We make research instruments for birdsong laboratories and sell them through dealers. Our customers want two FM transmitters for small songbirds: a microphone unit worn on the back, and a head unit that sends the signal of one brain electrode.

1. We need 200 of each a year. A bird may wear either or both.
2. Mass with batteries: backpack at most 0.7 g; head unit at most 1.2 g, including whatever stays on the skull.
3. Size with batteries: backpack within 17 x 9 x 7 mm; head unit within 14 x 7 mm and 13 mm above the skull.
4. Customers keep their FM receivers: carrier between 270 and 320 MHz, channel 110 kHz wide. Reach is 5 m across an aviary, with nothing trailing from the bird.
5. Each unit runs for 8 days on one set of batteries, of a kind sold over the counter.
6. The backpack picks up its wearer's calls, up to 90 dB, ahead of its neighbours'.
7. The head unit takes an electrode of 2 megohm and a reference wire, with spikes of 0.5 mV between 300 Hz and 10 kHz. No direct current may reach the brain, whichever way round the unit is fitted.
8. Batteries change by hand, without tools, in 10 seconds each. Fingertips push with up to 5 N. Batteries must stay in through flight, preening and head-shaking.
9. The head unit comes off and goes back on by hand; the implant's two wires stay with the bird. Expect a 5 N push wherever the finger lands on the fitted batteries, and knocks of 2 N on top with the batteries out.
10. The backpack lies in plumage. It must keep its circuit from the beak and show the bird no sharp end. Customers tie it on with their own harness.

---

**Eight days choose the cell**

The backpack circuit draws about 0.22 mA and the head circuit up to 0.45 mA. Eight days are 192 h, so they need 42 and 86 mAh. A size 5 hearing-aid cell holds about 35 mAh and fails both. A size 312 is 7.9 mm across and breaks the 7 mm width of the head unit. A size 10 zinc-air cell (PR70) fits: 5.8 mm across, 0.3 g, 100 mAh, 1.45 V. The backpack takes one. The head unit takes two in series, since its amplifier needs more than one cell's voltage.

This choice brings two duties. The cells must breathe, so nothing may seal them in. The standard also lets their height run from 3.3 to 3.6 mm, so every holder must absorb 0.3 mm.

**Two layouts under tight ceilings**

With the cell stacked on the coil, the backpack would be 3.6 + 3.8 + 0.6 = 8 mm high, over its 7. So cell, microphone and coil lie in line on one board, 14.2 x 6 x 0.6 mm.

On the head, two cells stacked above the plug give 3.2 (socket) + 1.3 (pin shoulder) + 0.85 (pin) + 0.6 (board) + 7.2 = 13.15 mm before any holder, over the 13. Side by side across the head they are 11.6 mm wide. They therefore lie along a 12.1 x 5.75 mm board, with the circuit and coil beneath. The board is tilted 30 degrees, and its coil reaches down to the level of the socket's base. The cells stand at 6.3 mm pitch, which leaves 0.5 mm between cans at different voltages.

**The coil is the antenna**

A quarter-wave wire at 300 MHz is 250 mm long and would trail. Instead, the oscillator's own coil radiates. Both coils are 0.5 mm enamelled copper, wound on one 2.8 mm mandrel. The backpack's 4.5 turns give about 55 nH by Wheeler's formula, and 5 pF tunes that to about 300 MHz. Turns are spread on the bench to set the carrier, then a drop of epoxy inside the coil fixes them. The price is a coil that cannot be screened, so a hand or body close by will pull the frequency.

**A wire finger for the backpack cell**

The cell slides in with its cap on a round gold pad. A bent 0.35 mm stainless spring wire presses on the can. Its dip stands 3.0 mm above the pad, so cells lift it by 0.3 to 0.6 mm. Post and arm flex together at about 0.6 mm/N, which gives 0.5 to 1 N. At 1 N the post sees 1 x 4 / 0.0042 = 950 MPa, and about 1,300 MPa inside its bend, against 1,400. The foot hooks under the board, which then takes the moment instead of the solder.

**Cages for the head cells**

Soldered tabs would heat the cells and rule out a 10-second change. Each cell gets an open wire cage instead: a hoop that it passes through, and a stay behind it.

The hoop cannot also be the spring. Even with free ends, a 0.3 mm wire over 6.2 mm yields after 1,400 x 6.2² / (6 x 193,000 x 0.3) = 0.15 mm, half the tolerance. So the cage is stiff, and a bowed disc of 0.04 mm stainless foil beneath the cap does the springing. It is pressed by 0.17 to 0.47 mm of its 0.55 mm and gives an estimated 0.4 to 1.6 N.

The stay takes the 5 N push. Standing alone, it would see 5 x 1.52 / 0.0042 = 1,810 MPa from the shortest cell. Soldered across the hoop, it stays at an estimated 1,100 to 1,300. Wire of 0.3 mm would see about 1.6 times that and bend, so the stays are 0.35 mm.

**The plug and a finger that slips**

A standard 2.54 mm socket strip is cemented to the skull, and two 0.85 mm phosphor bronze pins enter it, with play left in its 0.9 mm bores. Pushed at its highest point, the unit loads the pins at most 1.9 mm off their axis: 5 x 1.9 / 0.121 = 79 MPa. On the lower cell's far rim the lever is 11 mm and the stress 5 x 11 / 0.121 = 455 MPa, against 550. Pins of 0.8 mm would be at that limit. Inside the 0.85 mm pins' bends, of 1.2 mm radius, the stress is about 1.36 times as high, 620 MPa, which is too much. The pins' feet lie on pads, because holes would come up under the upper cell. Epoxy over the feet and round the board's end takes the prying off the solder.

The amplifier input and the reference each have a capacitor behind the pin, so neither orientation passes direct current. Water could still bridge cells and implant. Varnish therefore covers the board and the pin tails, and a 1 mm silicone pad grips both pins' shoulders and lies on the socket.

**A skin that weighs almost nothing**

A moulded case with 0.4 mm walls would weigh about 0.14 g and bring the backpack to 0.69 g before its chips, with almost nothing in hand. Clear PVC shrink tube with a 0.14 mm mean wall weighs 0.05 g. It shrinks over the board and a removable PTFE former, which leaves a flared open mouth for the cell and its air. The coil end is pinched shut. The contact wire's end is folded back so that it cannot pierce the film. Its foot and the coil's legs end on the film's floor, so their cut ends are rounded on a stone before they are fitted.

The microphone stands through the board with its port toward the bird, over a 2 mm hole in the film. A black PTFE jacket on it stops the cell and insulates the positive can from the earthed capsule. At 5 N the capsule's glue sees about 5 x 2.2 / 3.2 = 3.4 MPa.

**Making 200 of each**

The boards are FR4, etched, routed and reflowed. Wires are bent in jigs and plated so that they solder. The foil is laser-cut and bowed over mandrels. The jacket is cut from sleeving, and the plug's seal is punched from silicone sheet. None of these needs a hard tool. Cells, capsule, pins and socket are bought. The only loose wiring is three 0.1 mm links from the capsule to plated holes in the board.

**Order of work, and service**

Head unit: cell springs, hoops, then stays, soldered round gauges; then the coil; then the pins, held in a PTFE block so that the socket is never heated; then epoxy; then varnish, with the cells' contacts masked and the pins still in their block; the seal last.

Backpack: links are soldered to the bare capsule and the jacket is pushed on. Then come the contact wire, the microphone, which is glued into its hole, and the coil. Links and coil are soldered from under the board; then come epoxy and sleeve. Customers change only cells. A repair to the backpack means cutting off the sleeve and shrinking on a new one.

**Check against the brief**

- Volume, 200 of each: met; every step is bench work or bought.
- Mass: not shown yet. Before chips, which the model lacks, the backpack has about 0.6 g of its 0.7 and the head unit, with the socket, seal and varnish, 1.02 g of its 1.2. Chips, catches and the cement on the skull must be weighed against the 0.1 and 0.18 g left.
- Size: met. The backpack is 15.3 x 8.1 x 6.1 mm, within 17 x 9 x 7, widest and highest at the mouth; the head unit is 12.6 x 5.8 mm and 11.8 mm high, within 14 x 7 and 13.
- Carrier 270 to 320 MHz: met by calculation, set on the bench. Channel width: open, since 2 x 0.11 / 300 x 5 = 0.004 pF more across the coil shifts the carrier by a whole channel. The pull of the bird's body must be worked out, and the oscillator steadied if it is larger. 5 m reach: to be tested.
- Nothing trailing: met.
- Eight days: met on paper, 100 / 0.45 = 222 h for the head unit and more for the backpack; to be tested on real cells.
- Over-the-counter batteries: met.
- Calls to 90 dB, the wearer ahead of its neighbours, and 0.5 mV spikes from a 2 megohm electrode, 300 Hz to 10 kHz: to be tested.
- No direct current to the brain: met by the capacitors while the unit is dry; leakage across the wet head unit is to be tested. Varnish over the board and pin tails, but not on the cells' contacts, and the soft seal round the pins' shoulders are there to keep water from bridging cells and implant. The plug is not keyed, so a reversed unit sends an inverted signal.
- Cell change by hand, without tools and in 10 seconds: to be tested with the catches that the holders still need.
- 5 N on the cells going in: to be tested, with the head unit unplugged and held in the fingers. The stays have little margin, least with the shortest cell, which bears on them highest.
- Head unit off and on by hand: to be tested, since the socket grips pins of 0.85 mm harder than thinner ones, and the seal must not lift the plug. Implant wires left on the bird: met.
- Cells staying in: missed. Only friction holds them. The weakest grip is 2 x 0.2 x 0.4 = 0.16 N, about 50 times a cell's weight, but a hard knock straight along the way out could lose one. Each holder needs a sprung catch behind the cell's rim, since the contacts have less than 0.1 mm of travel left for a cell to climb over a fixed one. Its shape and force are to be worked out so that a fingertip still opens it, and its mass comes out of the 0.18 g left for chips and cement on the head unit, and out of the 0.1 g left for chips on the backpack.
- 5 N wherever the finger lands: missed at the lower cell's far rim, where an 11 mm lever gives the pins 1.36 x 5 x 11 / 0.121 = 620 MPa inside their bends, against 550. The bends must be wider or the lever shorter. A push there also jams the plug on its way in, so users must press the highest point, and the buyer has yet to be asked whether that will do; the hoop's corner beside it is to be tested at 5 N.
- 2 N knock on an empty cage: met, at most 2 x 6.2 / 4 / 0.00265 = 1,170 MPa in the hoop, against 1,400.
- Customers' own harness: open; the sleeve has no loop for it, and a thread round its waist would cross the microphone's hole. It needs a loop or a groove clear of the hole, which is then to be tested.
- Covered circuit and no sharp end on the backpack: to be tested. The film covers both except at its open mouth, but it is thin, and the rounded ends of the coil and of the contact wire's foot rest on its floor. The head unit has no case, which saves mass and lets its cells breathe but leaves them and their contacts open to dirt and moisture.

The model that follows still has holders without catches, pins with too tight a bend and a sleeve with no place for a harness, and this holds up its release.

design.py (build123d, millimetres) builds the pieces and their assembly, and ends with product, the parts list, where each made piece names the folder of its shop programs. Its other words: bodies: what moves as one, the first standing still; joins: how the copies of a body hold; joints: a tree, each at 0 in the pose drawn; holds_by: the pair that keeps a setting, or hand, or load; flexible: thin and springy; stops: copies that meet at the end of a range; cables: drawn only; order: each copy with the way it comes from, and how far; show: about six seconds of the product at work; set: formed after fitting; comes_out: pulls right out; bends: pressed aside as the other moves; in_place: wound, tied or threaded where it sits; yearly: how many are made in a year; spec: the ratings, loads, sizes and flows of such a product; turn: leaves its place by turning; drives: what moves each axis.

FILE: design.py
"""Two FM telemetry transmitters for songbirds: a microphone worn on the back, and a head stage for one electrode.

Neither has a motor or a switch. A hand pushes the cells in, which starts them, and plugs the head stage on its socket.
"""

from functools import cache
from math import cos, degrees, hypot, radians, sin, sqrt, tan

from build123d import *


BOARD_T = 0.6
SPRING_WIRE = 0.35  # plated stainless spring wire, good for 1400 MPa; 0.05 thicker than the hoops, so that the stays bear a fingertip
SPRING_BEND = 0.5
COIL_WIRE = 0.5
COIL_R = 1.65  # both coils are wound on one mandrel of 2.8
EPOXY_L = 2.2  # a drop inside each coil keeps its tuning
EPOXY_H = 0.8

CELL_D = 5.8
CELL_H = 3.6  # the tallest; the standard allows 3.3 to 3.6, and all three holders press on the whole range
CELL_EDGE = 0.5
CAP_D = 4.2
CAP_H = 0.6
CAP_EDGE = 0.25
AIR_HOLE = 0.35
AIR_HOLE_R = 1.2
CELL_TRAVEL = 8

# Backpack: x runs from the round tip toward the coil, z from the board's underside
PACK_L = 14.2
PACK_W = 6
PACK_CELL_PAD = 4.6
POST_AT = (6, 2.1)
POST_SHIFT = 0.15  # its hole lies so far toward the cell, and takes the bend of the foot
POST_RISE = 0.1  # keeps the arm off the cell up to its dip
POST_FOOT = 2.5  # hooks under the board: it sets the wire's height, and the board bears the spring's moment, not the solder
CONTACT_REACH = 4
CONTACT_PRELOAD = 0.6  # 0.5 N on a cell of 3.3; 1 N on one of 3.6, at 980 MPa
CONTACT_NOSE = 1.2
CONTACT_LEAD_IN = 0.45  # turned up, so that a cell pushed straight in lifts the wire
CONTACT_RETURN = 1.2
CONTACT_FOLD = 0.4  # wider than a fold pressed flat, which would crack the wire
MIC_X = 8.1
MIC_D = 2.57  # Knowles FG capsule
MIC_H = 2.57
MIC_EDGE = 0.1
MIC_EYELET = (0.5, 0.25)  # two eyelets in the terminal plate: rim and hole
MIC_EYELET_H = 0.05
JACKET_D = 3  # black PTFE sleeving of 2.5 x 3, which bears solder's heat; it stops the cell and keeps its positive can off the capsule's earthed case
JACKET_WALL = 0.25
JACKET_H = 1.9
MIC_PORT = 0.7
MIC_SEAT = 2.65  # the capsule stands through the board, which locates it, bears the cell's push and keeps the glue from the port
SOUND_HOLE = 2  # the microphone listens to its wearer through the sleeve; the hole may stray 0.65 before it covers any of the port
TERMINAL_D = 0.7
TERMINAL_H = 0.25
TERMINAL_R = 0.8
LINK_D = 0.1
LINK_BEND = 0.35
LINK_HOLE = 0.3  # plated: the links are soldered from under the board, where no iron comes near the jacket or a chip
LINK_PAD = 0.6
LINK_BEAD_H = 0.2
MIC_LINKS = {"signal": (140, (7.3, 2.2)), "supply": (0, (9.85, -1.45)), "ground": (-140, (8.2, -2.2))}  # terminal's angle, hole
PACK_COIL_X = 10
PACK_COIL_WINDING = [(4.5, 0.55)]  # turns and pitch
LEG_HOLE = 0.7  # for the coil's legs and the post
LEG_PAD = 1
LEG_BEAD_H = 0.3

TUBE_D = 7.2  # thin 2:1 shrink tube, 22.6 round inside: it shrinks to 22.5 at the mouth, 17 at the waist and 13 at the pinch
TUBE_WALL = 0.12
SLEEVE_WALL = 0.14  # the mean of a wall that stays thin at the mouth and thickens toward the waist
SLEEVE_HALF = 3.22
SLEEVE_END = 15.3
SLEEVE_SECTIONS = 40
PINCH_SECTIONS = 3
PINCH_CREASE = (15, 0.15)  # left across the seam by the pliers' jaw: x, width
MOUTH_X = 1.85
MOUTH_R = 25
# Room in the sleeve, from its floor: x, half width and height of the roof's shoulders, their radius, radius round the board's edges,
# height of the ledge over the rows of chips, crown of the roof, and its shift toward the post
SLEEVE_ROWS = [
    (1.3, 3.95, 4.4, 0.7, 1.3, 1.5, 1.5, 0),  # flared mouth, arched over the nose of the wire as the tallest cell lifts it
    (3.6, 3.45, 4.75, 0.5, 0.55, 1.2, 0.7, 0),
    (5.2, 2.9, 4.9, 0.4, 0.55, 1.6, 0.15, 0.1),  # the pocket's back is round like the cell
    (6.2, 2.2, 4.95, 0.5, 0.55, 1.6, 0.05, 0.45),  # over the post
    (6.7, 1.8, 4.4, 0.8, 0.55, 1.6, 0.03, 0.35),
    (7.2, 1.75, 3.6, 0.6, 0.55, 1.6, 0.02, 0.05),
    (8.1, 1.8, 3.3, 0.6, 0.55, 1.6, 0.02, 0),  # waist, on the microphone
    (8.9, 1.8, 3.5, 0.8, 0.55, 1.6, 0.02, 0),
    (9.5, 1.95, 4.25, 1.5, 0.55, 1.6, 0.02, 0),
    (10.1, 1.95, 4.75, 1.7, 0.55, 1.6, 0.02, 0),
    (11.3, 1.95, 4.95, 1.7, 0.55, 1.6, 0.02, 0),  # crown of the coil
    (12.4, 1.95, 4.75, 1.7, 0.55, 1.6, 0.02, 0),
    (12.9, 2.0, 3.85, 1.6, 0.55, 1.6, 0.02, 0),
    (13.5, 2.45, 2.5, 1.0, 0.5, 1.3, 0.02, 0),
    (14.2, 3.1, 1.2, 0.3, 0.32, 0.6, 0.02, 0),
    (14.9, 3.1, 0.2, 0.08, 0.08, 0.1, 0.02, 0),  # pinched shut from here on
]

# Head stage: x runs from the board's middle toward the coil, z from its underside
HEAD_L = 12.1
HEAD_W = 5.75
HEAD_CORNER = 0.2
HEAD_TILT = 30
HEAD_REACH = 4.1  # from the pins to the board's middle
CAGE_PITCH = 6.3  # keeps the two cans, 1.45 V apart, 0.5 from each other, and 0.4 under a push of 5 N on both
CAGE_SPAN = 6.2  # between the legs' middles: a PR70 cell passes with 0.1 to spare
CAGE_HOLE = 0.45  # the legs stand in plated holes
HOOP_WIRE = 0.3
STAY_LAP = 0.2
FOOT_PAD = (1, 0.75)  # shorter than a hand's blob, so that the cell's cap stays 0.3 clear of it
FOOT_BEAD_H = 0.35  # lower than a hand's blob, so that a can passes whose cap stands only 0.1 proud
FOOT_BEAD_SLOPE = 25
CROSSING_BEAD = (1.2, 0.65)  # length, diameter
HEAD_COIL_X = 0.75
HEAD_COIL_WINDING = [(1, 1.1), (4, 0.55)]  # the first turn is pulled open to tune the carrier; the last stays 0.2 from the transistor
HEAD_COIL_TAIL = 1.6

# The round contact in each cage is a plain disc of spring foil. The soldered cage is stiff, so the disc is bowed to take up the cell's tolerance.
# It presses on the middle of the cap, with 0.4 N on a cell of 3.3 and 1.6 N on one of 3.6, and keeps that force until the cell is 1.7 on its way out
DISC_D = 3.6
DISC_T = 0.04
BOW_H = 0.55
BOW_SPARE = 0.08  # travel left under the tallest cell, so that plating and the gauge's scatter never press the bow solid
BOW_X = 0.1  # the crest lies just behind the hoop, so that the cell's edge is under the hoop before the bow lifts it
BOW_R = 3.3  # of both curves: pressed quite flat they bear 1150 MPa, and spring back
BOW_SLOPES = (22, 26)  # up from the tail, and down to the toe, which slides on the round pad
TAIL_W = (0.45, 1.5)  # a tail runs from the disc to the open corner and down through a plated hole: width at the hole and at the disc
TAIL_BEND = 0.2
TAIL_HOLE = 0.6
TAIL_HOLE_X = -3

# Connector: a socket strip of the 0.1 inch standard, whose turned contacts take pins of 0.7 to 0.9. The pins are bought straight, and their tails are bent in a jig
PIN_PITCH = 2.54  # the tails pass on either side of the amplifier's body
PIN_D = 0.85  # hard bronze, good for 550 MPa: 5 N over the plug give 80 MPa, and a finger that slips onto the lower cell's far rim 455
PIN_L = 2.2
PIN_CHAMFER = 0.2
SHOULDER_D = 1.3
SHOULDER_H = 1.3
SEAL_H = 1  # soft silicone round both shoulders, below their chamfer
PIN_NECK = 0.8
PIN_BEND = 1.2
PIN_HEEL_X = -3.9
PIN_FOOT = 1.7  # it lies on a pad, since a hole would come up under the upper cell
STAKE = (2.7, 4.7, 0.95)  # epoxy over both feet and round the board's end takes the prying off their pads: length, width, height
STAKE_LIP = 0.15
STAKE_SLOPE = 30
SOCKET_W = 2.5
SOCKET_L = 2 * PIN_PITCH
SOCKET_H = 3.2
SOCKET_EDGE = 0.4
WIRE_WAY = (4, 0.6)  # between the socket's stand-offs the implant's two wires reach its solder tails: width, height
LUG_D = 0.5
LUG_L = 0.5
SHELL_D = 1.4  # the socket's contacts
SHELL_BORE = 0.9
SHELL_DEPTH = 2.4
SHELL_FUNNEL = 1.1
FINGER_DEPTH = 1.2
FINGER_L = 1.2
FINGER_GRIP = 0.02
PLUG_TRAVEL = 4

PACK_AT = (-23, 0)
SOCKET_AT = (25.2, 3.5)
CELLS_X = (-34, 16.2, 7.7)

CELL_TOP = BOARD_T + CELL_H
POCKET_X = MIC_X - JACKET_D / 2 - CELL_D / 2
POST_TO_CELL = Vector(POCKET_X - POST_AT[0], -POST_AT[1]).normalized()
POST_HOLE_AT = Vector(*POST_AT) + POST_TO_CELL * POST_SHIFT
UNDER_BOARD = SPRING_WIRE  # the post's foot and the coil's legs stand on the sleeve's floor
CAGE_LEG = CAGE_SPAN / 2 / sqrt(2)
CELL_LIFT = DISC_T + BOW_SPARE
ROOF = CELL_TOP + CELL_LIFT  # the tallest cell on its bow; the legs are soldered over a gauge that straddles the disc
HOOP_MIDDLE = ROOF + HOOP_WIRE / 2
TAIL_X = TAIL_HOLE_X - DISC_T  # a little outside the hole's middle, so that its bend clears the rim
TAIL_BEND_X = TAIL_X + TAIL_BEND + DISC_T / 2
FOOT_SHIFT = (FOOT_PAD[0] - FOOT_PAD[1]) / 2
COIL_AXIS = COIL_R + COIL_WIRE / 2
PACK_COIL_END = PACK_COIL_X + sum(turns * pitch for turns, pitch in PACK_COIL_WINDING)
PACK_COIL_LEGS = [(PACK_COIL_X, COIL_R), (PACK_COIL_END, -COIL_R)]
HEAD_COIL_END = HEAD_COIL_X + sum(turns * pitch for turns, pitch in HEAD_COIL_WINDING)
LAST_TURN_X = HEAD_COIL_END - HEAD_COIL_WINDING[-1][1] / 2
HEAD_HEIGHT = LAST_TURN_X * sin(radians(HEAD_TILT)) + (COIL_AXIS + COIL_R) * cos(radians(HEAD_TILT)) + COIL_WIRE / 2  # it leans on its coil

SLEEVE = Pos(*PACK_AT, SLEEVE_WALL)
PACK = SLEEVE * Pos(0, 0, UNDER_BOARD)
MICROPHONE = PACK * Pos(MIC_X, 0, 0)
JACKET = MICROPHONE * Pos(0, 0, BOARD_T)
TERMINALS = [MICROPHONE * Rot(0, 0, angle) * Pos(TERMINAL_R, 0, MIC_H) for angle, _ in MIC_LINKS.values()]
LINK_ENDS = [PACK * Pos(*hole, BOARD_T) for _, hole in MIC_LINKS.values()]
SOCKET = Pos(*SOCKET_AT, 0)
CONTACTS = [SOCKET * Pos(0, side * PIN_PITCH / 2, 0) for side in (-1, 1)]
PIN_PLACES = [contact * Pos(0, 0, SOCKET_H) for contact in CONTACTS]
HEAD_ON_SOCKET = Pos(HEAD_REACH, 0, HEAD_HEIGHT) * Rot(0, HEAD_TILT, 0)
HEAD = SOCKET * HEAD_ON_SOCKET
# A cage has three legs. Its own x is the cell's way in: past the open far corner, through the hoop, up to the stay
CAGES = [HEAD * Pos(side * CAGE_PITCH / 2, 0) * Rot(0, 0, -90 - side * 45) for side in (-1, 1)]
# The hoop's two feet and the stay's, of the upper cage and then the lower: x, y, and the way to the cage's middle
CAGE_FEET = [(side * (CAGE_PITCH / 2 + out * CAGE_LEG), across * CAGE_LEG, -side * out) for side in (-1, 1) for out, across in ((1, -1), (-1, 1), (-1, -1))]
TAIL_HOLES = [(side * (CAGE_PITCH / 2 - TAIL_HOLE_X / sqrt(2)), -TAIL_HOLE_X / sqrt(2)) for side in (-1, 1)]
FEET = [HEAD * Pos(x, y, BOARD_T) * Rot(0, 0, 90 - 90 * inward) for x, y, inward in CAGE_FEET]

UP = Vector(0, 0, 1)
STANDING = (Align.CENTER, Align.CENTER, Align.MIN)


def spot(frame, x, y, z):
    return (frame * Pos(x, y, z)).position


def heading(frame, x, y, z):
    return (spot(frame, x, y, z) - frame.position).normalized()


def wire_section(path, diameter):
    with BuildSketch(Plane(path @ 0, z_dir=path % 0)) as section:
        Circle(diameter / 2)
    return section.sketch


def centre_line(corners, radii):
    """Straight lines between the corners, with a bend radius for each corner."""
    with BuildLine() as path:
        start = corners[0]
        for before, corner, after, radius in zip(corners, corners[1:], corners[2:], radii):
            way_in, way_out = (corner - before).normalized(), (after - corner).normalized()
            setback = radius * tan(radians(way_in.get_angle(way_out)) / 2)
            bend_start = corner - way_in * setback
            if bend_start != start:
                Line(start, bend_start)
            start = corner + way_out * setback
            TangentArc(bend_start, start, tangent=way_in)
        Line(start, corners[-1])
    return path.wire()


def bent_wire(corners, radii, diameter):
    path = centre_line(corners, radii)
    with BuildPart() as wire:
        sweep(wire_section(path, diameter), path)
    return wire.part


def end_rounding(diameter, end, inward):
    """What a stone takes off a wire's cut end; a small flat stays."""
    with BuildPart() as ring:
        Cylinder(diameter, diameter)
        with Locations((0, 0, 0.55 * diameter)):
            Sphere(0.6 * diameter, mode=Mode.SUBTRACT)
    return Plane(end, z_dir=inward) * ring.part


def solder_dome(diameter, height):
    with BuildPart() as bead:
        with BuildSketch(Plane.XZ):
            Ellipse(diameter / 2, height)
            Rectangle(diameter, diameter, align=Align.MIN, mode=Mode.INTERSECT)
        revolve(axis=Axis.Z)
    return bead.part


def winding(centre, spoke, runs):
    """Right-handed turns about x that start at centre + COIL_R * spoke."""
    helices = []
    for turns, pitch in runs:
        helices.append(Plane(centre, x_dir=spoke, z_dir=(1, 0, 0)) * Edge.make_helix(pitch, turns * pitch, COIL_R))
        centre += Vector(turns * pitch, 0, 0)
    return helices


def epoxy_drop(face, coil):
    """A drop on the board's face that runs round the turns of the coil."""
    with BuildPart() as drop:
        with BuildSketch(face):
            Ellipse(EPOXY_L / 2, EPOXY_H)
            split(bisect_by=Plane.XZ, keep=Keep.BOTTOM)
        revolve(axis=Axis(face.origin, face.x_dir), revolution_arc=180)
        add(coil, mode=Mode.SUBTRACT)
    return drop.part


# ---------------------------------------------------------------- backpack


def make_backpack_board():
    with BuildPart() as board:
        with BuildSketch():
            with Locations((PACK_W / 2, 0)):
                Circle(PACK_W / 2)
                Rectangle(PACK_L - PACK_W / 2, PACK_W, align=(Align.MIN, Align.CENTER))
        extrude(amount=BOARD_T)
        with Locations(POST_HOLE_AT, *PACK_COIL_LEGS):
            Hole(LEG_HOLE / 2)
        with Locations((MIC_X, 0)):
            Hole(MIC_SEAT / 2)
        with Locations(*[hole for _, hole in MIC_LINKS.values()]):
            Hole(LINK_HOLE / 2)
    return board.part


def contact_path():
    """From under the board up the post, down to the cell, up again as a lead-in, and folded back so that the end can't pierce the sleeve."""
    post, on_cell = Vector(*POST_AT), CELL_TOP + SPRING_WIRE / 2
    heel = post - UP * SPRING_WIRE / 2
    dip = post + POST_TO_CELL * CONTACT_REACH + UP * (on_cell - CONTACT_PRELOAD)
    nose = dip + POST_TO_CELL * CONTACT_NOSE + UP * CONTACT_LEAD_IN
    fold = nose + POST_TO_CELL.cross(UP) * 2 * CONTACT_FOLD
    end = fold + (dip - nose).normalized() * CONTACT_RETURN
    corners = [heel + POST_TO_CELL * POST_FOOT, heel, post + UP * (on_cell + POST_RISE), dip, nose, fold, end]
    return corners, [SPRING_BEND] * 3 + [CONTACT_FOLD] * 2


def make_contact_wire():
    """The cut end of the foot is rounded, since it lies on the sleeve's floor."""
    corners, radii = contact_path()
    with BuildPart() as wire:
        add(bent_wire(corners, radii, SPRING_WIRE))
        add(end_rounding(SPRING_WIRE, corners[0], corners[1] - corners[0]), mode=Mode.SUBTRACT)
    return wire.part


def make_microphone():
    rim, hole = MIC_EYELET
    with BuildPart() as capsule:
        Cylinder(MIC_D / 2, MIC_H, align=STANDING)
        fillet(capsule.edges().sort_by(Axis.Z)[-1], MIC_EDGE)
        Hole(MIC_PORT / 2, MIC_EDGE)
        with BuildSketch(Plane.XY.offset(MIC_H)):
            with PolarLocations(TERMINAL_R, 2, start_angle=90):
                Circle(rim / 2)
                Circle(hole / 2, mode=Mode.SUBTRACT)
        extrude(amount=MIC_EYELET_H)
    return capsule.part


def make_microphone_jacket():
    with BuildPart() as jacket:
        Cylinder(JACKET_D / 2, JACKET_H, align=STANDING)
        Hole(JACKET_D / 2 - JACKET_WALL)
    return jacket.part


def make_terminal_solder():
    return solder_dome(TERMINAL_D, TERMINAL_H)


def make_link_solder():
    """What rises through a link's hole."""
    return solder_dome(LINK_PAD, LINK_BEAD_H)


def make_coil_solder():
    with BuildPart() as bead:
        add(solder_dome(LEG_PAD, LEG_BEAD_H))
        Hole(COIL_WIRE / 2)
    return bead.part


@cache
def make_backpack_coil():
    """Both legs go down through the board, and end rounded on the sleeve's floor."""
    with BuildPart() as coil:
        with BuildLine() as path:
            turns = winding(Vector(PACK_COIL_X, 0, BOARD_T + COIL_AXIS), (0, 1, 0), PACK_COIL_WINDING)
            Line((*PACK_COIL_LEGS[0], -UNDER_BOARD), turns[0] @ 0)
            add(turns)
            Line(turns[-1] @ 1, (*PACK_COIL_LEGS[1], -UNDER_BOARD))
        sweep(wire_section(path.wire(), COIL_WIRE), path.wire())
        add([end_rounding(COIL_WIRE, Vector(*leg, -UNDER_BOARD), UP) for leg in PACK_COIL_LEGS], mode=Mode.SUBTRACT)
    return coil.part


def make_backpack_epoxy():
    return epoxy_drop(Plane(((PACK_COIL_X + PACK_COIL_END - COIL_WIRE) / 2, 0, BOARD_T)), make_backpack_coil())


def even_rows(rows, count):
    """Rows at even steps, on curves through the given ones that never overshoot them."""
    steps = [hypot(b[0] - a[0], b[2] - a[2]) for a, b in zip(rows, rows[1:])]
    rates = [[(v - u) / step for u, v in zip(a, b)] for a, b, step in zip(rows, rows[1:], steps)]
    inner = [[2 * p * q / (p + q) if p * q > 0 else 0 for p, q in zip(a, b)] for a, b in zip(rates, rates[1:])]
    slopes = [rates[0], *inner, rates[-1]]
    even = []
    for i in range(count):
        run, k = i * sum(steps) / (count - 1), 0
        while k < len(steps) - 1 and run > steps[k]:
            run, k = run - steps[k], k + 1
        t = run / steps[k]
        even.append([
            a + (b - a) * t * t * (3 - 2 * t) + steps[k] * t * (1 - t) * (p * (1 - t) - q * t)
            for a, b, p, q in zip(rows[k], rows[k + 1], slopes[k], slopes[k + 1])
        ])
    return even


def sleeve_section(x, half, high, shoulder, edge, ledge, crown, shift, wall=0, roof=0):
    """Film drawn round the board's two edges, the ledges, the roof's two shoulders and its crown; wall and roof give its outside."""
    low, knee = Vector(SLEEVE_HALF - edge, edge), Vector(SLEEVE_HALF, ledge)
    span, top_r = half - shoulder, shoulder + roof
    upward = Vector(2 * span * crown, span**2 - crown**2).normalized()
    flanks = []
    for side in (1, -1):
        top = Vector(span + side * shift, high - shoulder)
        rise = (top - knee).normalized()
        lean = (wall - top_r) / (top - knee).length
        outward = rise * lean + rise.cross(UP) * sqrt(1 - lean * lean)
        flank = [low - Vector(0, edge + wall), low + Vector(edge + wall, 0), knee + Vector(wall, 0), knee + outward * wall, top + outward * top_r, top + upward * top_r]
        flanks.append([Vector(side * p.X, p.Y) for p in flank])
    right, left = flanks
    with BuildSketch(Plane.YZ.offset(x)) as section:
        with BuildLine():
            Line(left[0], right[0])
            TangentArc(right[0], right[1], tangent=(1, 0))
            Bezier(*right[1:5])
            TangentArc(right[4], right[5], tangent=right[4] - right[3])
            ThreePointArc(right[5], (shift, high + crown + roof), left[5])
            TangentArc(left[5], left[4], tangent=(-upward.Y, -upward.X))
            Bezier(*left[4:0:-1])
            TangentArc(left[1], left[0], tangent=(0, -1))
        make_face()
    return section.sketch


@cache
def make_sleeve():
    """Clear shrink tube, shrunk over the finished board and a former that shapes pocket and mouth, and pinched shut behind the coil."""
    rows = even_rows(SLEEVE_ROWS, SLEEVE_SECTIONS)
    inside = [sleeve_section(*row) for row in rows]
    pinch_x, *pinch = rows[-1]
    rows += [[pinch_x + (SLEEVE_END - pinch_x) * k / PINCH_SECTIONS, *pinch] for k in range(1, PINCH_SECTIONS + 1)]
    slopes = [(b[2] - a[2]) / (b[0] - a[0]) for a, b in zip([rows[0], *rows], [*rows[1:], rows[-1]])]
    outside = [sleeve_section(*row, SLEEVE_WALL, SLEEVE_WALL * hypot(1, slope)) for row, slope in zip(rows, slopes)]
    crease_x, crease_w = PINCH_CREASE
    with BuildPart() as sleeve:
        loft(outside)
        loft(inside, mode=Mode.SUBTRACT)
        with Locations((MOUTH_X - MOUTH_R, 0)):
            Hole(MOUTH_R)
        with Locations((MIC_X, 0)):
            Hole(SOUND_HOLE / 2, BOARD_T)
        with Locations(Pos(crease_x, 0, pinch[1] + SLEEVE_WALL) * Rot(90, 0, 0)):
            Hole(crease_w / 2)
    return sleeve.part


# ---------------------------------------------------------------- head stage


def make_head_board():
    with BuildPart() as board:
        with BuildSketch():
            RectangleRounded(HEAD_L, HEAD_W, HEAD_CORNER)
        extrude(amount=BOARD_T)
        with Locations(*[foot[:2] for foot in CAGE_FEET]):
            Hole(CAGE_HOLE / 2)
        with Locations(*TAIL_HOLES):
            Hole(TAIL_HOLE / 2)
    return board.part


def hoop_path():
    """The mouth and roof of a cage, and the contact for the cell's can."""
    half = CAGE_SPAN / 2
    corners = [(-half, 0), (-half, HOOP_MIDDLE), (half, HOOP_MIDDLE), (half, 0)]
    return [Vector(0, y, z) for y, z in corners], [SPRING_BEND] * 2


def stay_path():
    """The back stop of a cage: a push of 5 N gives it 1100 to 1300 MPa. Its knee keeps the cell level, and it ends across the top of the hoop."""
    knee = Vector(CAGE_SPAN / 2, 0, ROOF + SPRING_WIRE / 2)
    crossing = UP * (HOOP_MIDDLE + (HOOP_WIRE + SPRING_WIRE) / 2)
    return [Vector(knee.X, 0, 0), knee, crossing + (crossing - knee).normalized() * STAY_LAP], [SPRING_BEND]


def spring_path():
    """The middle of the foil: up through the board, flat on its land, over the bow and down to the toe. The board's top is z = 0."""
    up, down = (radians(slope) for slope in BOW_SLOPES)
    middle, radius = DISC_T / 2, BOW_R + DISC_T / 2
    reach = radius / cos((up + down) / 2)
    apex = Vector(BOW_X + reach * sin((down - up) / 2), 0, BOW_H - BOW_R + reach * cos((down - up) / 2))
    root = Vector(apex.X - (apex.Z - middle) / tan(up), 0, middle)
    toe = Vector(apex.X + (apex.Z - middle * cos(down)) / tan(down), 0, middle * cos(down))
    return [Vector(TAIL_X, 0, -BOARD_T), Vector(TAIL_X, 0, middle), root, apex, toe], [TAIL_BEND + middle, radius, radius]


def spring_plan():
    """Seen from above: the x of the disc, whose rim is the toe, and one edge of the tail, from its bend to the disc."""
    (*_, toe), _ = spring_path()
    middle, (narrow, wide) = toe.X - DISC_D / 2, TAIL_W
    return middle, [(TAIL_BEND_X, narrow / 2), (middle - sqrt(DISC_D**2 - wide**2) / 2, wide / 2)]


@cache
def make_cell_spring():
    """The bow rises along the cell's way in, and presses the cell up against the cage. It stands on the board at both ends."""
    path = centre_line(*spring_path())
    middle, tail = spring_plan()
    edge = [(TAIL_X - DISC_T, TAIL_W[0] / 2), *tail]
    with BuildPart() as spring:
        with BuildSketch(Plane(path @ 0)):
            Rectangle(DISC_T, HEAD_W)
        sweep(path=path)
        with BuildSketch():
            with Locations((middle, 0)):
                Circle(DISC_D / 2)
            Polygon(*[(x, -y) for x, y in edge], *edge[::-1], align=None)
        extrude(amount=CELL_H, both=True, mode=Mode.INTERSECT)
    return spring.part


def make_cage_hoop():
    return bent_wire(*hoop_path(), HOOP_WIRE)


def make_cage_stay():
    return bent_wire(*stay_path(), SPRING_WIRE)


def make_foot_solder():
    """The bead on a cage's pad, round the leg that stands at its origin; it falls away toward the cell."""
    length, width = FOOT_PAD
    middle = Plane(Pos(0, 0, FOOT_BEAD_H - width / 2) * Rot(0, FOOT_BEAD_SLOPE, 0) * Pos(FOOT_SHIFT, 0, 0))
    with BuildPart() as bead:
        with BuildSketch(middle):
            SlotOverall(length, width)
            split(bisect_by=Plane.XZ)
        revolve(axis=Axis(middle.origin, middle.x_dir))
        split(bisect_by=Plane.XY)
        Hole(SPRING_WIRE / 2)
    return bead.part


@cache
def make_crossing_solder():
    """The bead that joins stay and hoop; it stays above the hoop's underside, which touches the cell."""
    length, diameter = CROSSING_BEAD
    wires = [make_cage_hoop(), make_cage_stay()]
    middle = Plane(UP * (HOOP_MIDDLE + HOOP_WIRE / 2), x_dir=(0, 1, 0))
    with BuildPart() as bead:
        with BuildSketch(middle):
            Ellipse(length / 2, diameter / 2)
            split(bisect_by=Plane.XZ)
        revolve(axis=Axis(middle.origin, middle.x_dir))
        split(bisect_by=Plane.XY.offset(HOOP_MIDDLE))
        add(wires, mode=Mode.SUBTRACT)
    return bead.part


@cache
def make_head_coil():
    """Both tails lie flat on pads under the board."""
    tail = Vector(0, HEAD_COIL_TAIL, 0)
    with BuildPart() as coil:
        with BuildLine() as path:
            turns = winding(Vector(HEAD_COIL_X, 0, -COIL_AXIS), UP, HEAD_COIL_WINDING)
            Line(turns[0] @ 0 + tail, turns[0] @ 0)
            add(turns)
            Line(turns[-1] @ 1, turns[-1] @ 1 - tail)
        sweep(wire_section(path.wire(), COIL_WIRE), path.wire())
    return coil.part


def make_head_epoxy():
    return epoxy_drop(Plane(((HEAD_COIL_X + HEAD_COIL_END + COIL_WIRE) / 2, 0, 0), x_dir=(1, 0, 0), z_dir=-UP), make_head_coil())


def pin_path():
    """The socket's top is z = 0. The foot lies along its pad, and so sets the board's tilt."""
    board = Pos(0, 0, -SOCKET_H) * HEAD_ON_SOCKET
    heel, toe = (spot(board, x, 0, -PIN_D / 2) for x in (PIN_HEEL_X, PIN_HEEL_X - PIN_FOOT))
    return [-UP * PIN_L, UP * (SHOULDER_H + PIN_NECK), heel, toe], [PIN_BEND] * 2


@cache
def make_plug_pin():
    """Pin, shoulder and tail are one piece; the shoulder stops on the socket."""
    with BuildPart() as pin:
        Cylinder(SHOULDER_D / 2, SHOULDER_H, align=STANDING)
        chamfer(pin.edges().sort_by(Axis.Z)[-1], PIN_CHAMFER)
        add(bent_wire(*pin_path(), PIN_D))
        chamfer(pin.faces().sort_by(Axis.Z)[0].edges(), PIN_CHAMFER)
    return pin.part


def make_plug_seal():
    """A soft pad that grips both shoulders and lies on the socket, to keep water from the pins."""
    with BuildPart() as seal:
        with BuildSketch():
            RectangleRounded(SOCKET_W, SOCKET_L, SOCKET_EDGE)
        extrude(amount=SEAL_H)
        with GridLocations(0, PIN_PITCH, 1, 2):
            Hole(SHOULDER_D / 2)
    return seal.part


def make_plug_epoxy():
    """Its lip runs up the board's end, flush with the top, and holds the toes down in shear: 5 N on the lower cell's far rim give the bond 7 MPa."""
    length, width, height = STAKE
    inside = [make_head_board(), *[HEAD.inverse() * place * make_plug_pin() for place in PIN_PLACES]]
    with BuildPart() as stake:
        with BuildSketch():
            with Locations((-HEAD_L / 2 - STAKE_LIP, 0)):
                RectangleRounded(length, width, height, align=(Align.MIN, Align.CENTER))
        extrude(amount=-height, taper=STAKE_SLOPE)
        extrude(stake.faces().sort_by(Axis.Z)[-1], amount=BOARD_T)
        add(inside, mode=Mode.SUBTRACT)
    return stake.part


def make_socket_body():
    """The implant's half of the connector, which is cemented to the skull."""
    with BuildPart() as body:
        Box(SOCKET_W, SOCKET_L, SOCKET_H, align=STANDING)
        fillet(body.edges(), SOCKET_EDGE)
        Box(SOCKET_W, *WIRE_WAY, align=STANDING, mode=Mode.SUBTRACT)
        with GridLocations(0, PIN_PITCH, 1, 2):
            Hole(SHELL_D / 2)
    return body.part


def make_socket_contact():
    bore, waist = SHELL_BORE / 2, SOCKET_H - FINGER_DEPTH
    with BuildPart() as contact:
        with Locations((0, 0, WIRE_WAY[1])):
            Cylinder(SHELL_D / 2, SOCKET_H - WIRE_WAY[1], align=STANDING)
            Cylinder(LUG_D / 2, LUG_L, align=(Align.CENTER, Align.CENTER, Align.MAX))
        with Locations((0, 0, SOCKET_H)):
            CounterSinkHole(bore, SHELL_FUNNEL / 2, SHELL_DEPTH)
        with BuildSketch(Plane.XZ):
            Polygon((bore, waist - FINGER_L / 2), (bore, waist + FINGER_L / 2), (PIN_D / 2 - FINGER_GRIP, waist), align=None)
        revolve(axis=Axis.Z)
    return contact.part


# ---------------------------------------------------------------- cells


def make_cell():
    """The negative cap stands on z = 0; the can is positive, and its air holes stay open under the wires."""
    with BuildPart() as cell:
        with Locations((0, 0, CAP_H)):
            Cylinder(CELL_D / 2, CELL_H - CAP_H, align=STANDING)
        fillet(cell.edges().filter_by(GeomType.CIRCLE), CELL_EDGE)
        Cylinder(CAP_D / 2, CAP_H, align=STANDING)
        fillet(cell.edges().sort_by(Axis.Z)[0], CAP_EDGE)
        with Locations((0, 0, CELL_H)), PolarLocations(AIR_HOLE_R, 2):
            Hole(AIR_HOLE / 2, AIR_HOLE)
    return cell.part


def cell_way(name, body, seat, turn, x):
    way_in = heading(seat, 1, 0, 0)
    mouth = spot(seat, -CELL_TRAVEL, 0, BOARD_T + CELL_H / 2)
    lying = Vector(x, mouth.Y, CELL_H / 2)
    across = Vector(0, 1 if mouth.X > x else -1, 0)
    pivot = (lying + mouth) / 2 + across.cross(mouth - lying) / 2 / tan(radians(turn) / 2)
    joint = {"name": name, "type": "turn-slide", "on": body, "moves": name, "at": pivot, "axis": way_in, "about": across,
             "range": {"slide": [0, CELL_TRAVEL], "turn": [0, turn]}, "after": {f"{name}.turn": turn}, "loose": True}
    return Pos(x, mouth.Y, CELL_H) * Rot(0, 180, 0), joint


CELL_PLACES, CELL_JOINTS = zip(
    cell_way("backpack cell", "bird", PACK * Pos(POCKET_X, 0, 0), 180, CELLS_X[0]),
    cell_way("upper cell", "head stage", CAGES[0] * Pos(0, 0, CELL_LIFT), 180 + HEAD_TILT, CELLS_X[1]),
    cell_way("lower cell", "head stage", CAGES[1] * Pos(0, 0, CELL_LIFT), 180 + HEAD_TILT, CELLS_X[2]),
)


def microphone_link(terminal, hole):
    """Insulated wire from a terminal over the capsule's rim, and down beside the jacket into a plated hole."""
    start, end = spot(terminal, 0, 0, TERMINAL_H / 2), hole.position
    outward = (end - JACKET.position).normalized()
    side = MICROPHONE.position + outward * (JACKET_D / 2 + LINK_D) + UP * (MIC_H - LINK_BEND)
    over = (Vector(side.X, side.Y, start.Z) - start).normalized()
    return {"d": LINK_D, "finish": "tin", "through": [["bird", start, over], ["bird", side, -UP], ["bird", end, -UP]]}


if __name__ == "__main__":
    assembly = Compound(children=[
        SOCKET * make_socket_body(),  # Socket body-1
        *[place * make_socket_contact() for place in CONTACTS],  # Socket contact
        *[place * make_plug_pin() for place in PIN_PLACES],  # Plug pin
        SOCKET * Pos(0, 0, SOCKET_H) * make_plug_seal(),  # Plug seal-1
        HEAD * make_plug_epoxy(),  # Plug epoxy-1
        HEAD * make_head_board(),  # Head board-1
        HEAD * make_head_coil(),  # Head coil-1
        HEAD * make_head_epoxy(),  # Head epoxy-1
        *[cage * Pos(0, 0, BOARD_T) * make_cell_spring() for cage in CAGES],  # Cell spring
        *[cage * make_cage_hoop() for cage in CAGES],  # Cage hoop
        *[cage * make_cage_stay() for cage in CAGES],  # Cage stay
        *[place * make_foot_solder() for place in FEET],  # Foot solder
        *[cage * make_crossing_solder() for cage in CAGES],  # Crossing solder
        PACK * make_backpack_board(),  # Backpack board-1
        PACK * make_contact_wire(),  # Contact wire-1
        PACK * make_backpack_coil(),  # Backpack coil-1
        *[PACK * Pos(*leg, BOARD_T) * make_coil_solder() for leg in PACK_COIL_LEGS],  # Coil solder
        PACK * make_backpack_epoxy(),  # Backpack epoxy-1
        MICROPHONE * make_microphone(),  # Microphone-1
        JACKET * make_microphone_jacket(),  # Microphone jacket-1
        *[place * make_terminal_solder() for place in TERMINALS],  # Terminal solder
        *[place * make_link_solder() for place in LINK_ENDS],  # Link solder
        SLEEVE * make_sleeve(),  # Sleeve-1
        *[place * make_cell() for place in CELL_PLACES],  # Cell
    ])

HEAD_UP = heading(HEAD, 0, 0, 1)
SOCKET_STRIP = "socket strip 1x2 with turned contacts for pins of 0.7 to 0.9 and solder tails, 2.54 mm pitch"
SOLDER = {"bought": "rosin-cored solder wire Sn96.5Ag3Cu0.5, 0.3", "material": "solder", "finish": "tin"}
EPOXY = {"bought": "two-part epoxy resin", "material": "resin", "finish": "#5a2c18 plastic"}
SPRING_STEEL = "stainless spring steel 301"
CAGE_WIRE = {"material": SPRING_STEEL, "finish": "#a86a3c copper"}
PINS = ["Plug pin-1", "Plug pin-2"]
DISCS = ["Cell spring-1", "Cell spring-2"]
HOOPS = ["Cage hoop-1", "Cage hoop-2"]
STAYS = ["Cage stay-1", "Cage stay-2"]
FOOT_BEADS = [f"Foot solder-{n}" for n in range(1, len(FEET) + 1)]
FOOT_WIRES = [wire for hoop, stay in zip(HOOPS, STAYS) for wire in (hoop, hoop, stay)]
CROSSING_BEADS = ["Crossing solder-1", "Crossing solder-2"]
TERMINAL_BEADS = [f"Terminal solder-{n}" for n in range(1, len(TERMINALS) + 1)]
LINK_BEADS = [f"Link solder-{n}" for n in range(1, len(LINK_ENDS) + 1)]
COIL_BEADS = ["Coil solder-1", "Coil solder-2"]
CELLS = ["Cell-1", "Cell-2", "Cell-3"]

product = {
    "name": "Songbird telemetry transmitters: backpack microphone and head stage",
    "yearly": 200,
    "pieces": {
        "Backpack board": {"folder": "backpack_board", "material": "FR4", "finish": "#3c3c24 plastic"},
        "Contact wire": {"folder": "contact_wire", "material": SPRING_STEEL, "finish": "nickel", "flexible": True},
        "Backpack coil": {"folder": "backpack_coil", "material": "copper", "finish": "copper"},
        "Coil solder": {**SOLDER, "grams": 0.001},
        "Backpack epoxy": {**EPOXY, "grams": 0.001},
        "Microphone": {"bought": "electret microphone capsule Knowles FG-23329, 2.57 x 2.57, 0.9 to 1.6 V 25 uA", "finish": "stainless steel", "grams": 0.06},
        "Microphone jacket": {"folder": "microphone_jacket", "material": "PTFE", "finish": "black plastic"},
        "Terminal solder": {**SOLDER, "grams": 0.0005},
        "Link solder": {**SOLDER, "grams": 0.0003},
        "Sleeve": {"folder": "sleeve", "material": "PVC", "finish": "clear", "set": True},
        "Head board": {"folder": "head_board", "material": "FR4", "finish": "#7f8c42 plastic"},
        "Cell spring": {"folder": "cell_spring", "material": SPRING_STEEL, "finish": "#8f7440 gold", "flexible": True},
        "Cage hoop": {"folder": "cage_hoop", **CAGE_WIRE},
        "Cage stay": {"folder": "cage_stay", **CAGE_WIRE},
        "Foot solder": {**SOLDER, "grams": 0.0007},
        "Crossing solder": {**SOLDER, "grams": 0.001},
        "Head coil": {"folder": "head_coil", "material": "copper", "finish": "#8e3f28 copper"},
        "Head epoxy": {**EPOXY, "grams": 0.001},
        "Plug pin": {"bought": "turned connector pin 0.85 with shoulder 1.3 and solder tail, gold over nickel", "material": "phosphor bronze", "finish": "gold", "grams": 0.044},
        "Plug seal": {"bought": "soft silicone rubber sheet, 1.0", "finish": "black plastic", "grams": 0.011},
        "Plug epoxy": {**EPOXY, "finish": "clear", "grams": 0.008},
        "Socket body": {"bought": SOCKET_STRIP, "finish": "black plastic", "grams": 0.045},
        "Socket contact": {"bought": SOCKET_STRIP, "material": "brass", "finish": "gold", "grams": 0.025},
        "Cell": {"bought": "zinc-air button cell size 10 PR70, 1.45 V 100 mAh", "finish": "stainless steel", "grams": 0.3},
    },
    "bodies": {
        "bird": ["Socket body-1"],  # with the backpack: two things apart, which cement and a harness fix to one bird
        "head stage": ["Head board-1", "Head coil-1", "Head epoxy-1", *PINS, "Plug seal-1", "Plug epoxy-1", *DISCS, *HOOPS, *STAYS, *FOOT_BEADS, *CROSSING_BEADS],
        **{joint["moves"]: [cell] for joint, cell in zip(CELL_JOINTS, CELLS)},
    },
    "joins": [
        *[[f"Socket contact-{n}", "Socket body-1", "press"] for n in (1, 2)],
        *[[copy, "Backpack board-1", "solder"] for copy in ("Contact wire-1", "Backpack coil-1")],
        *[[copy, "Backpack board-1", "glue"] for copy in ("Microphone-1", "Backpack epoxy-1")],
        ["Microphone jacket-1", "Microphone-1", "press"],
        *[[bead, "Microphone-1", "solder"] for bead in TERMINAL_BEADS],
        *[[bead, "Backpack board-1", "solder"] for bead in LINK_BEADS],
        *[[bead, "Backpack coil-1", "solder"] for bead in COIL_BEADS],
        *[[copy, "Head board-1", "solder"] for copy in ("Head coil-1", *PINS, *DISCS, *HOOPS, *STAYS)],
        *[[drop, "Head board-1", "glue"] for drop in ("Head epoxy-1", "Plug epoxy-1")],
        *[[pin, "Plug epoxy-1", "glue"] for pin in PINS],
        *[["Plug seal-1", pin, "press"] for pin in PINS],
        *[[bead, wire, "solder"] for bead, wire in zip(FOOT_BEADS, FOOT_WIRES)],
        *[[bead, wire, "solder"] for wires in (HOOPS, STAYS) for bead, wire in zip(CROSSING_BEADS, wires)],
    ],
    "joints": [
        {"name": "plug", "type": "slide", "on": "bird", "moves": "head stage", "at": spot(SOCKET, 0, 0, SOCKET_H), "axis": UP,
         "range": [0, PLUG_TRAVEL], "comes_out": True, "holds_by": ["Socket contact-1", "Plug pin-1"]},
        *CELL_JOINTS,
    ],
    "stops": [
        {"joint": "plug", "at": 0, "between": ["Plug pin-1", "Socket contact-1"]},
        *[{"joint": f"{joint['name']}.slide", "at": CELL_TRAVEL, "between": [cell, stop]} for joint, cell, stop in zip(CELL_JOINTS, CELLS, ("Microphone jacket-1", *STAYS))],
    ],
    "bends": [[spring, cell] for spring, cell in zip(("Contact wire-1", *DISCS), CELLS)],
    "drives": [],  # nothing is driven
    # Backpack, 1.45 V and about 0.22 mA from one cell: the can meets the contact wire, the cap the round pad.
    #   Three links give the microphone its supply and ground, and take its signal to the oscillator.
    # Head stage, 2.9 V and at most 0.45 mA from two cells in series: the cans meet the cages, the caps the cell springs.
    #   The electrode comes in on the near pin, the reference on the far one. A capacitor behind each keeps direct current
    #   out of the implant whichever way round the plug is put, as long as no water bridges cages and pins.
    # Each coil is both tank and antenna. Taking a cell out stops the unit; a shorted one gives too little to need a fuse.
    "cables": [microphone_link(terminal, hole) for terminal, hole in zip(TERMINALS, LINK_ENDS)],
    "order": [
        {"put": ["Socket body-1", "Socket contact-1", "Socket contact-2"]},
        {"group": "head stage", "steps": [
            {"put": ["Head board-1"]},
            {"put": DISCS, "from": HEAD_UP, "travel": 6},  # each tail is soldered from under the board, where the joint can be seen
            {"put": HOOPS, "from": HEAD_UP, "travel": 6},
            {"put": STAYS, "from": HEAD_UP, "travel": 6},
            {"put": [*FOOT_BEADS, *CROSSING_BEADS], "in_place": "poured"},  # melted on with an iron, round the gauges
            {"put": ["Head coil-1"], "from": -HEAD_UP, "travel": 6},
            # A PTFE block, which solder doesn't wet, takes both pins up to their shoulders and sets pitch and tilt; the socket is never heated
            {"put": PINS, "from": -HEAD_UP, "travel": 6},
            {"put": ["Head epoxy-1", "Plug epoxy-1"], "in_place": "poured"},
            # Varnish then covers board and pin tails, with the cells' contacts masked and the pins still in their block
            {"put": ["Plug seal-1"], "from": -UP, "travel": 6},
        ]},
        {"put": ["@head stage"], "from": UP, "travel": 8},
        # The links are soldered to the bare capsule, and only then is the jacket pushed on, from the port's end
        {"group": "microphone", "steps": [
            {"put": ["Microphone-1"]},
            {"put": TERMINAL_BEADS, "in_place": "poured"},  # melted on with an iron
            {"put": ["Microphone jacket-1"], "from": -UP, "travel": 6},
        ]},
        {"group": "backpack", "steps": [
            {"put": ["Backpack board-1"]},
            # Foot first into its hole, with the post lying out over the board's edge, and then swung upright
            {"put": ["Contact wire-1"], "from": UP, "travel": 8, "turn": {"at": spot(PACK, *POST_HOLE_AT), "axis": (UP - POST_TO_CELL).normalized(), "angle": 180}},
            {"put": ["@microphone"], "from": UP, "travel": 6},
            {"put": ["Backpack coil-1"], "from": UP, "travel": 6},
            {"put": [*LINK_BEADS, *COIL_BEADS], "in_place": "poured"},  # melted in with an iron from under the board
            {"put": ["Backpack epoxy-1"], "in_place": "poured"},
            {"put": ["Sleeve-1"], "from": [1, 0, 0], "travel": 16},
        ]},
        {"put": ["@backpack"], "from": UP, "travel": 8},
        {"put": CELLS, "from": UP, "travel": 8},
    ],
    # The head stage takes its cells unplugged, with the board held between the fingers. It is plugged in by a fingertip on its highest point,
    # where the upper cell's rim and the corner of its hoop stand right over the socket: there friction takes about half of the push
    "show": [
        {"move": {"backpack cell.turn": 180}, "seconds": 0.8},
        {"move": {"backpack cell.slide": CELL_TRAVEL}, "seconds": 0.8},
        *[{"move": {f"{cell}.turn": 180 + HEAD_TILT}, "seconds": 0.8} for cell in ("lower cell", "upper cell")],
        {"move": {"plug": PLUG_TRAVEL}, "seconds": 0.7},
        *[{"move": {f"{cell}.slide": CELL_TRAVEL}, "seconds": 0.8} for cell in ("upper cell", "lower cell")],
        {"move": {"plug": 0}, "seconds": 0.7},
    ],
    "spec": {
        "grams": 1.61, "volts": 1.45, "run_hours": 8 * 24,
        "loads": [
            {"on": "Microphone jacket-1", "newtons": 5, "way": [1, 0, 0]},  # a fingertip pushes the cell home
            *[{"on": stay, "newtons": 5, "way": heading(cage, 1, 0, 0), "at": spot(cage, CAGE_SPAN / 2, 0, BOARD_T + CELL_LIFT + CAP_H + CELL_EDGE)} for stay, cage in zip(STAYS, CAGES)],
            {"on": HOOPS[0], "newtons": 5, "way": -UP, "at": spot(CAGES[0], 0, -CAGE_SPAN / 2, HOOP_MIDDLE - SPRING_BEND)},  # plugging in
            {"on": "Head board-1", "newtons": 5, "way": -UP, "at": spot(HEAD, CAGE_PITCH / 2 + CELL_D / 2 - CELL_EDGE, 0, ROOF)},  # the finger slips onto the lower cell's far rim
            *[{"on": hoop, "newtons": 2, "way": -UP, "at": spot(cage, 0, 0, HOOP_MIDDLE)} for hoop, cage in zip(HOOPS, CAGES)],  # a knock on either cage
        ],
    },
}
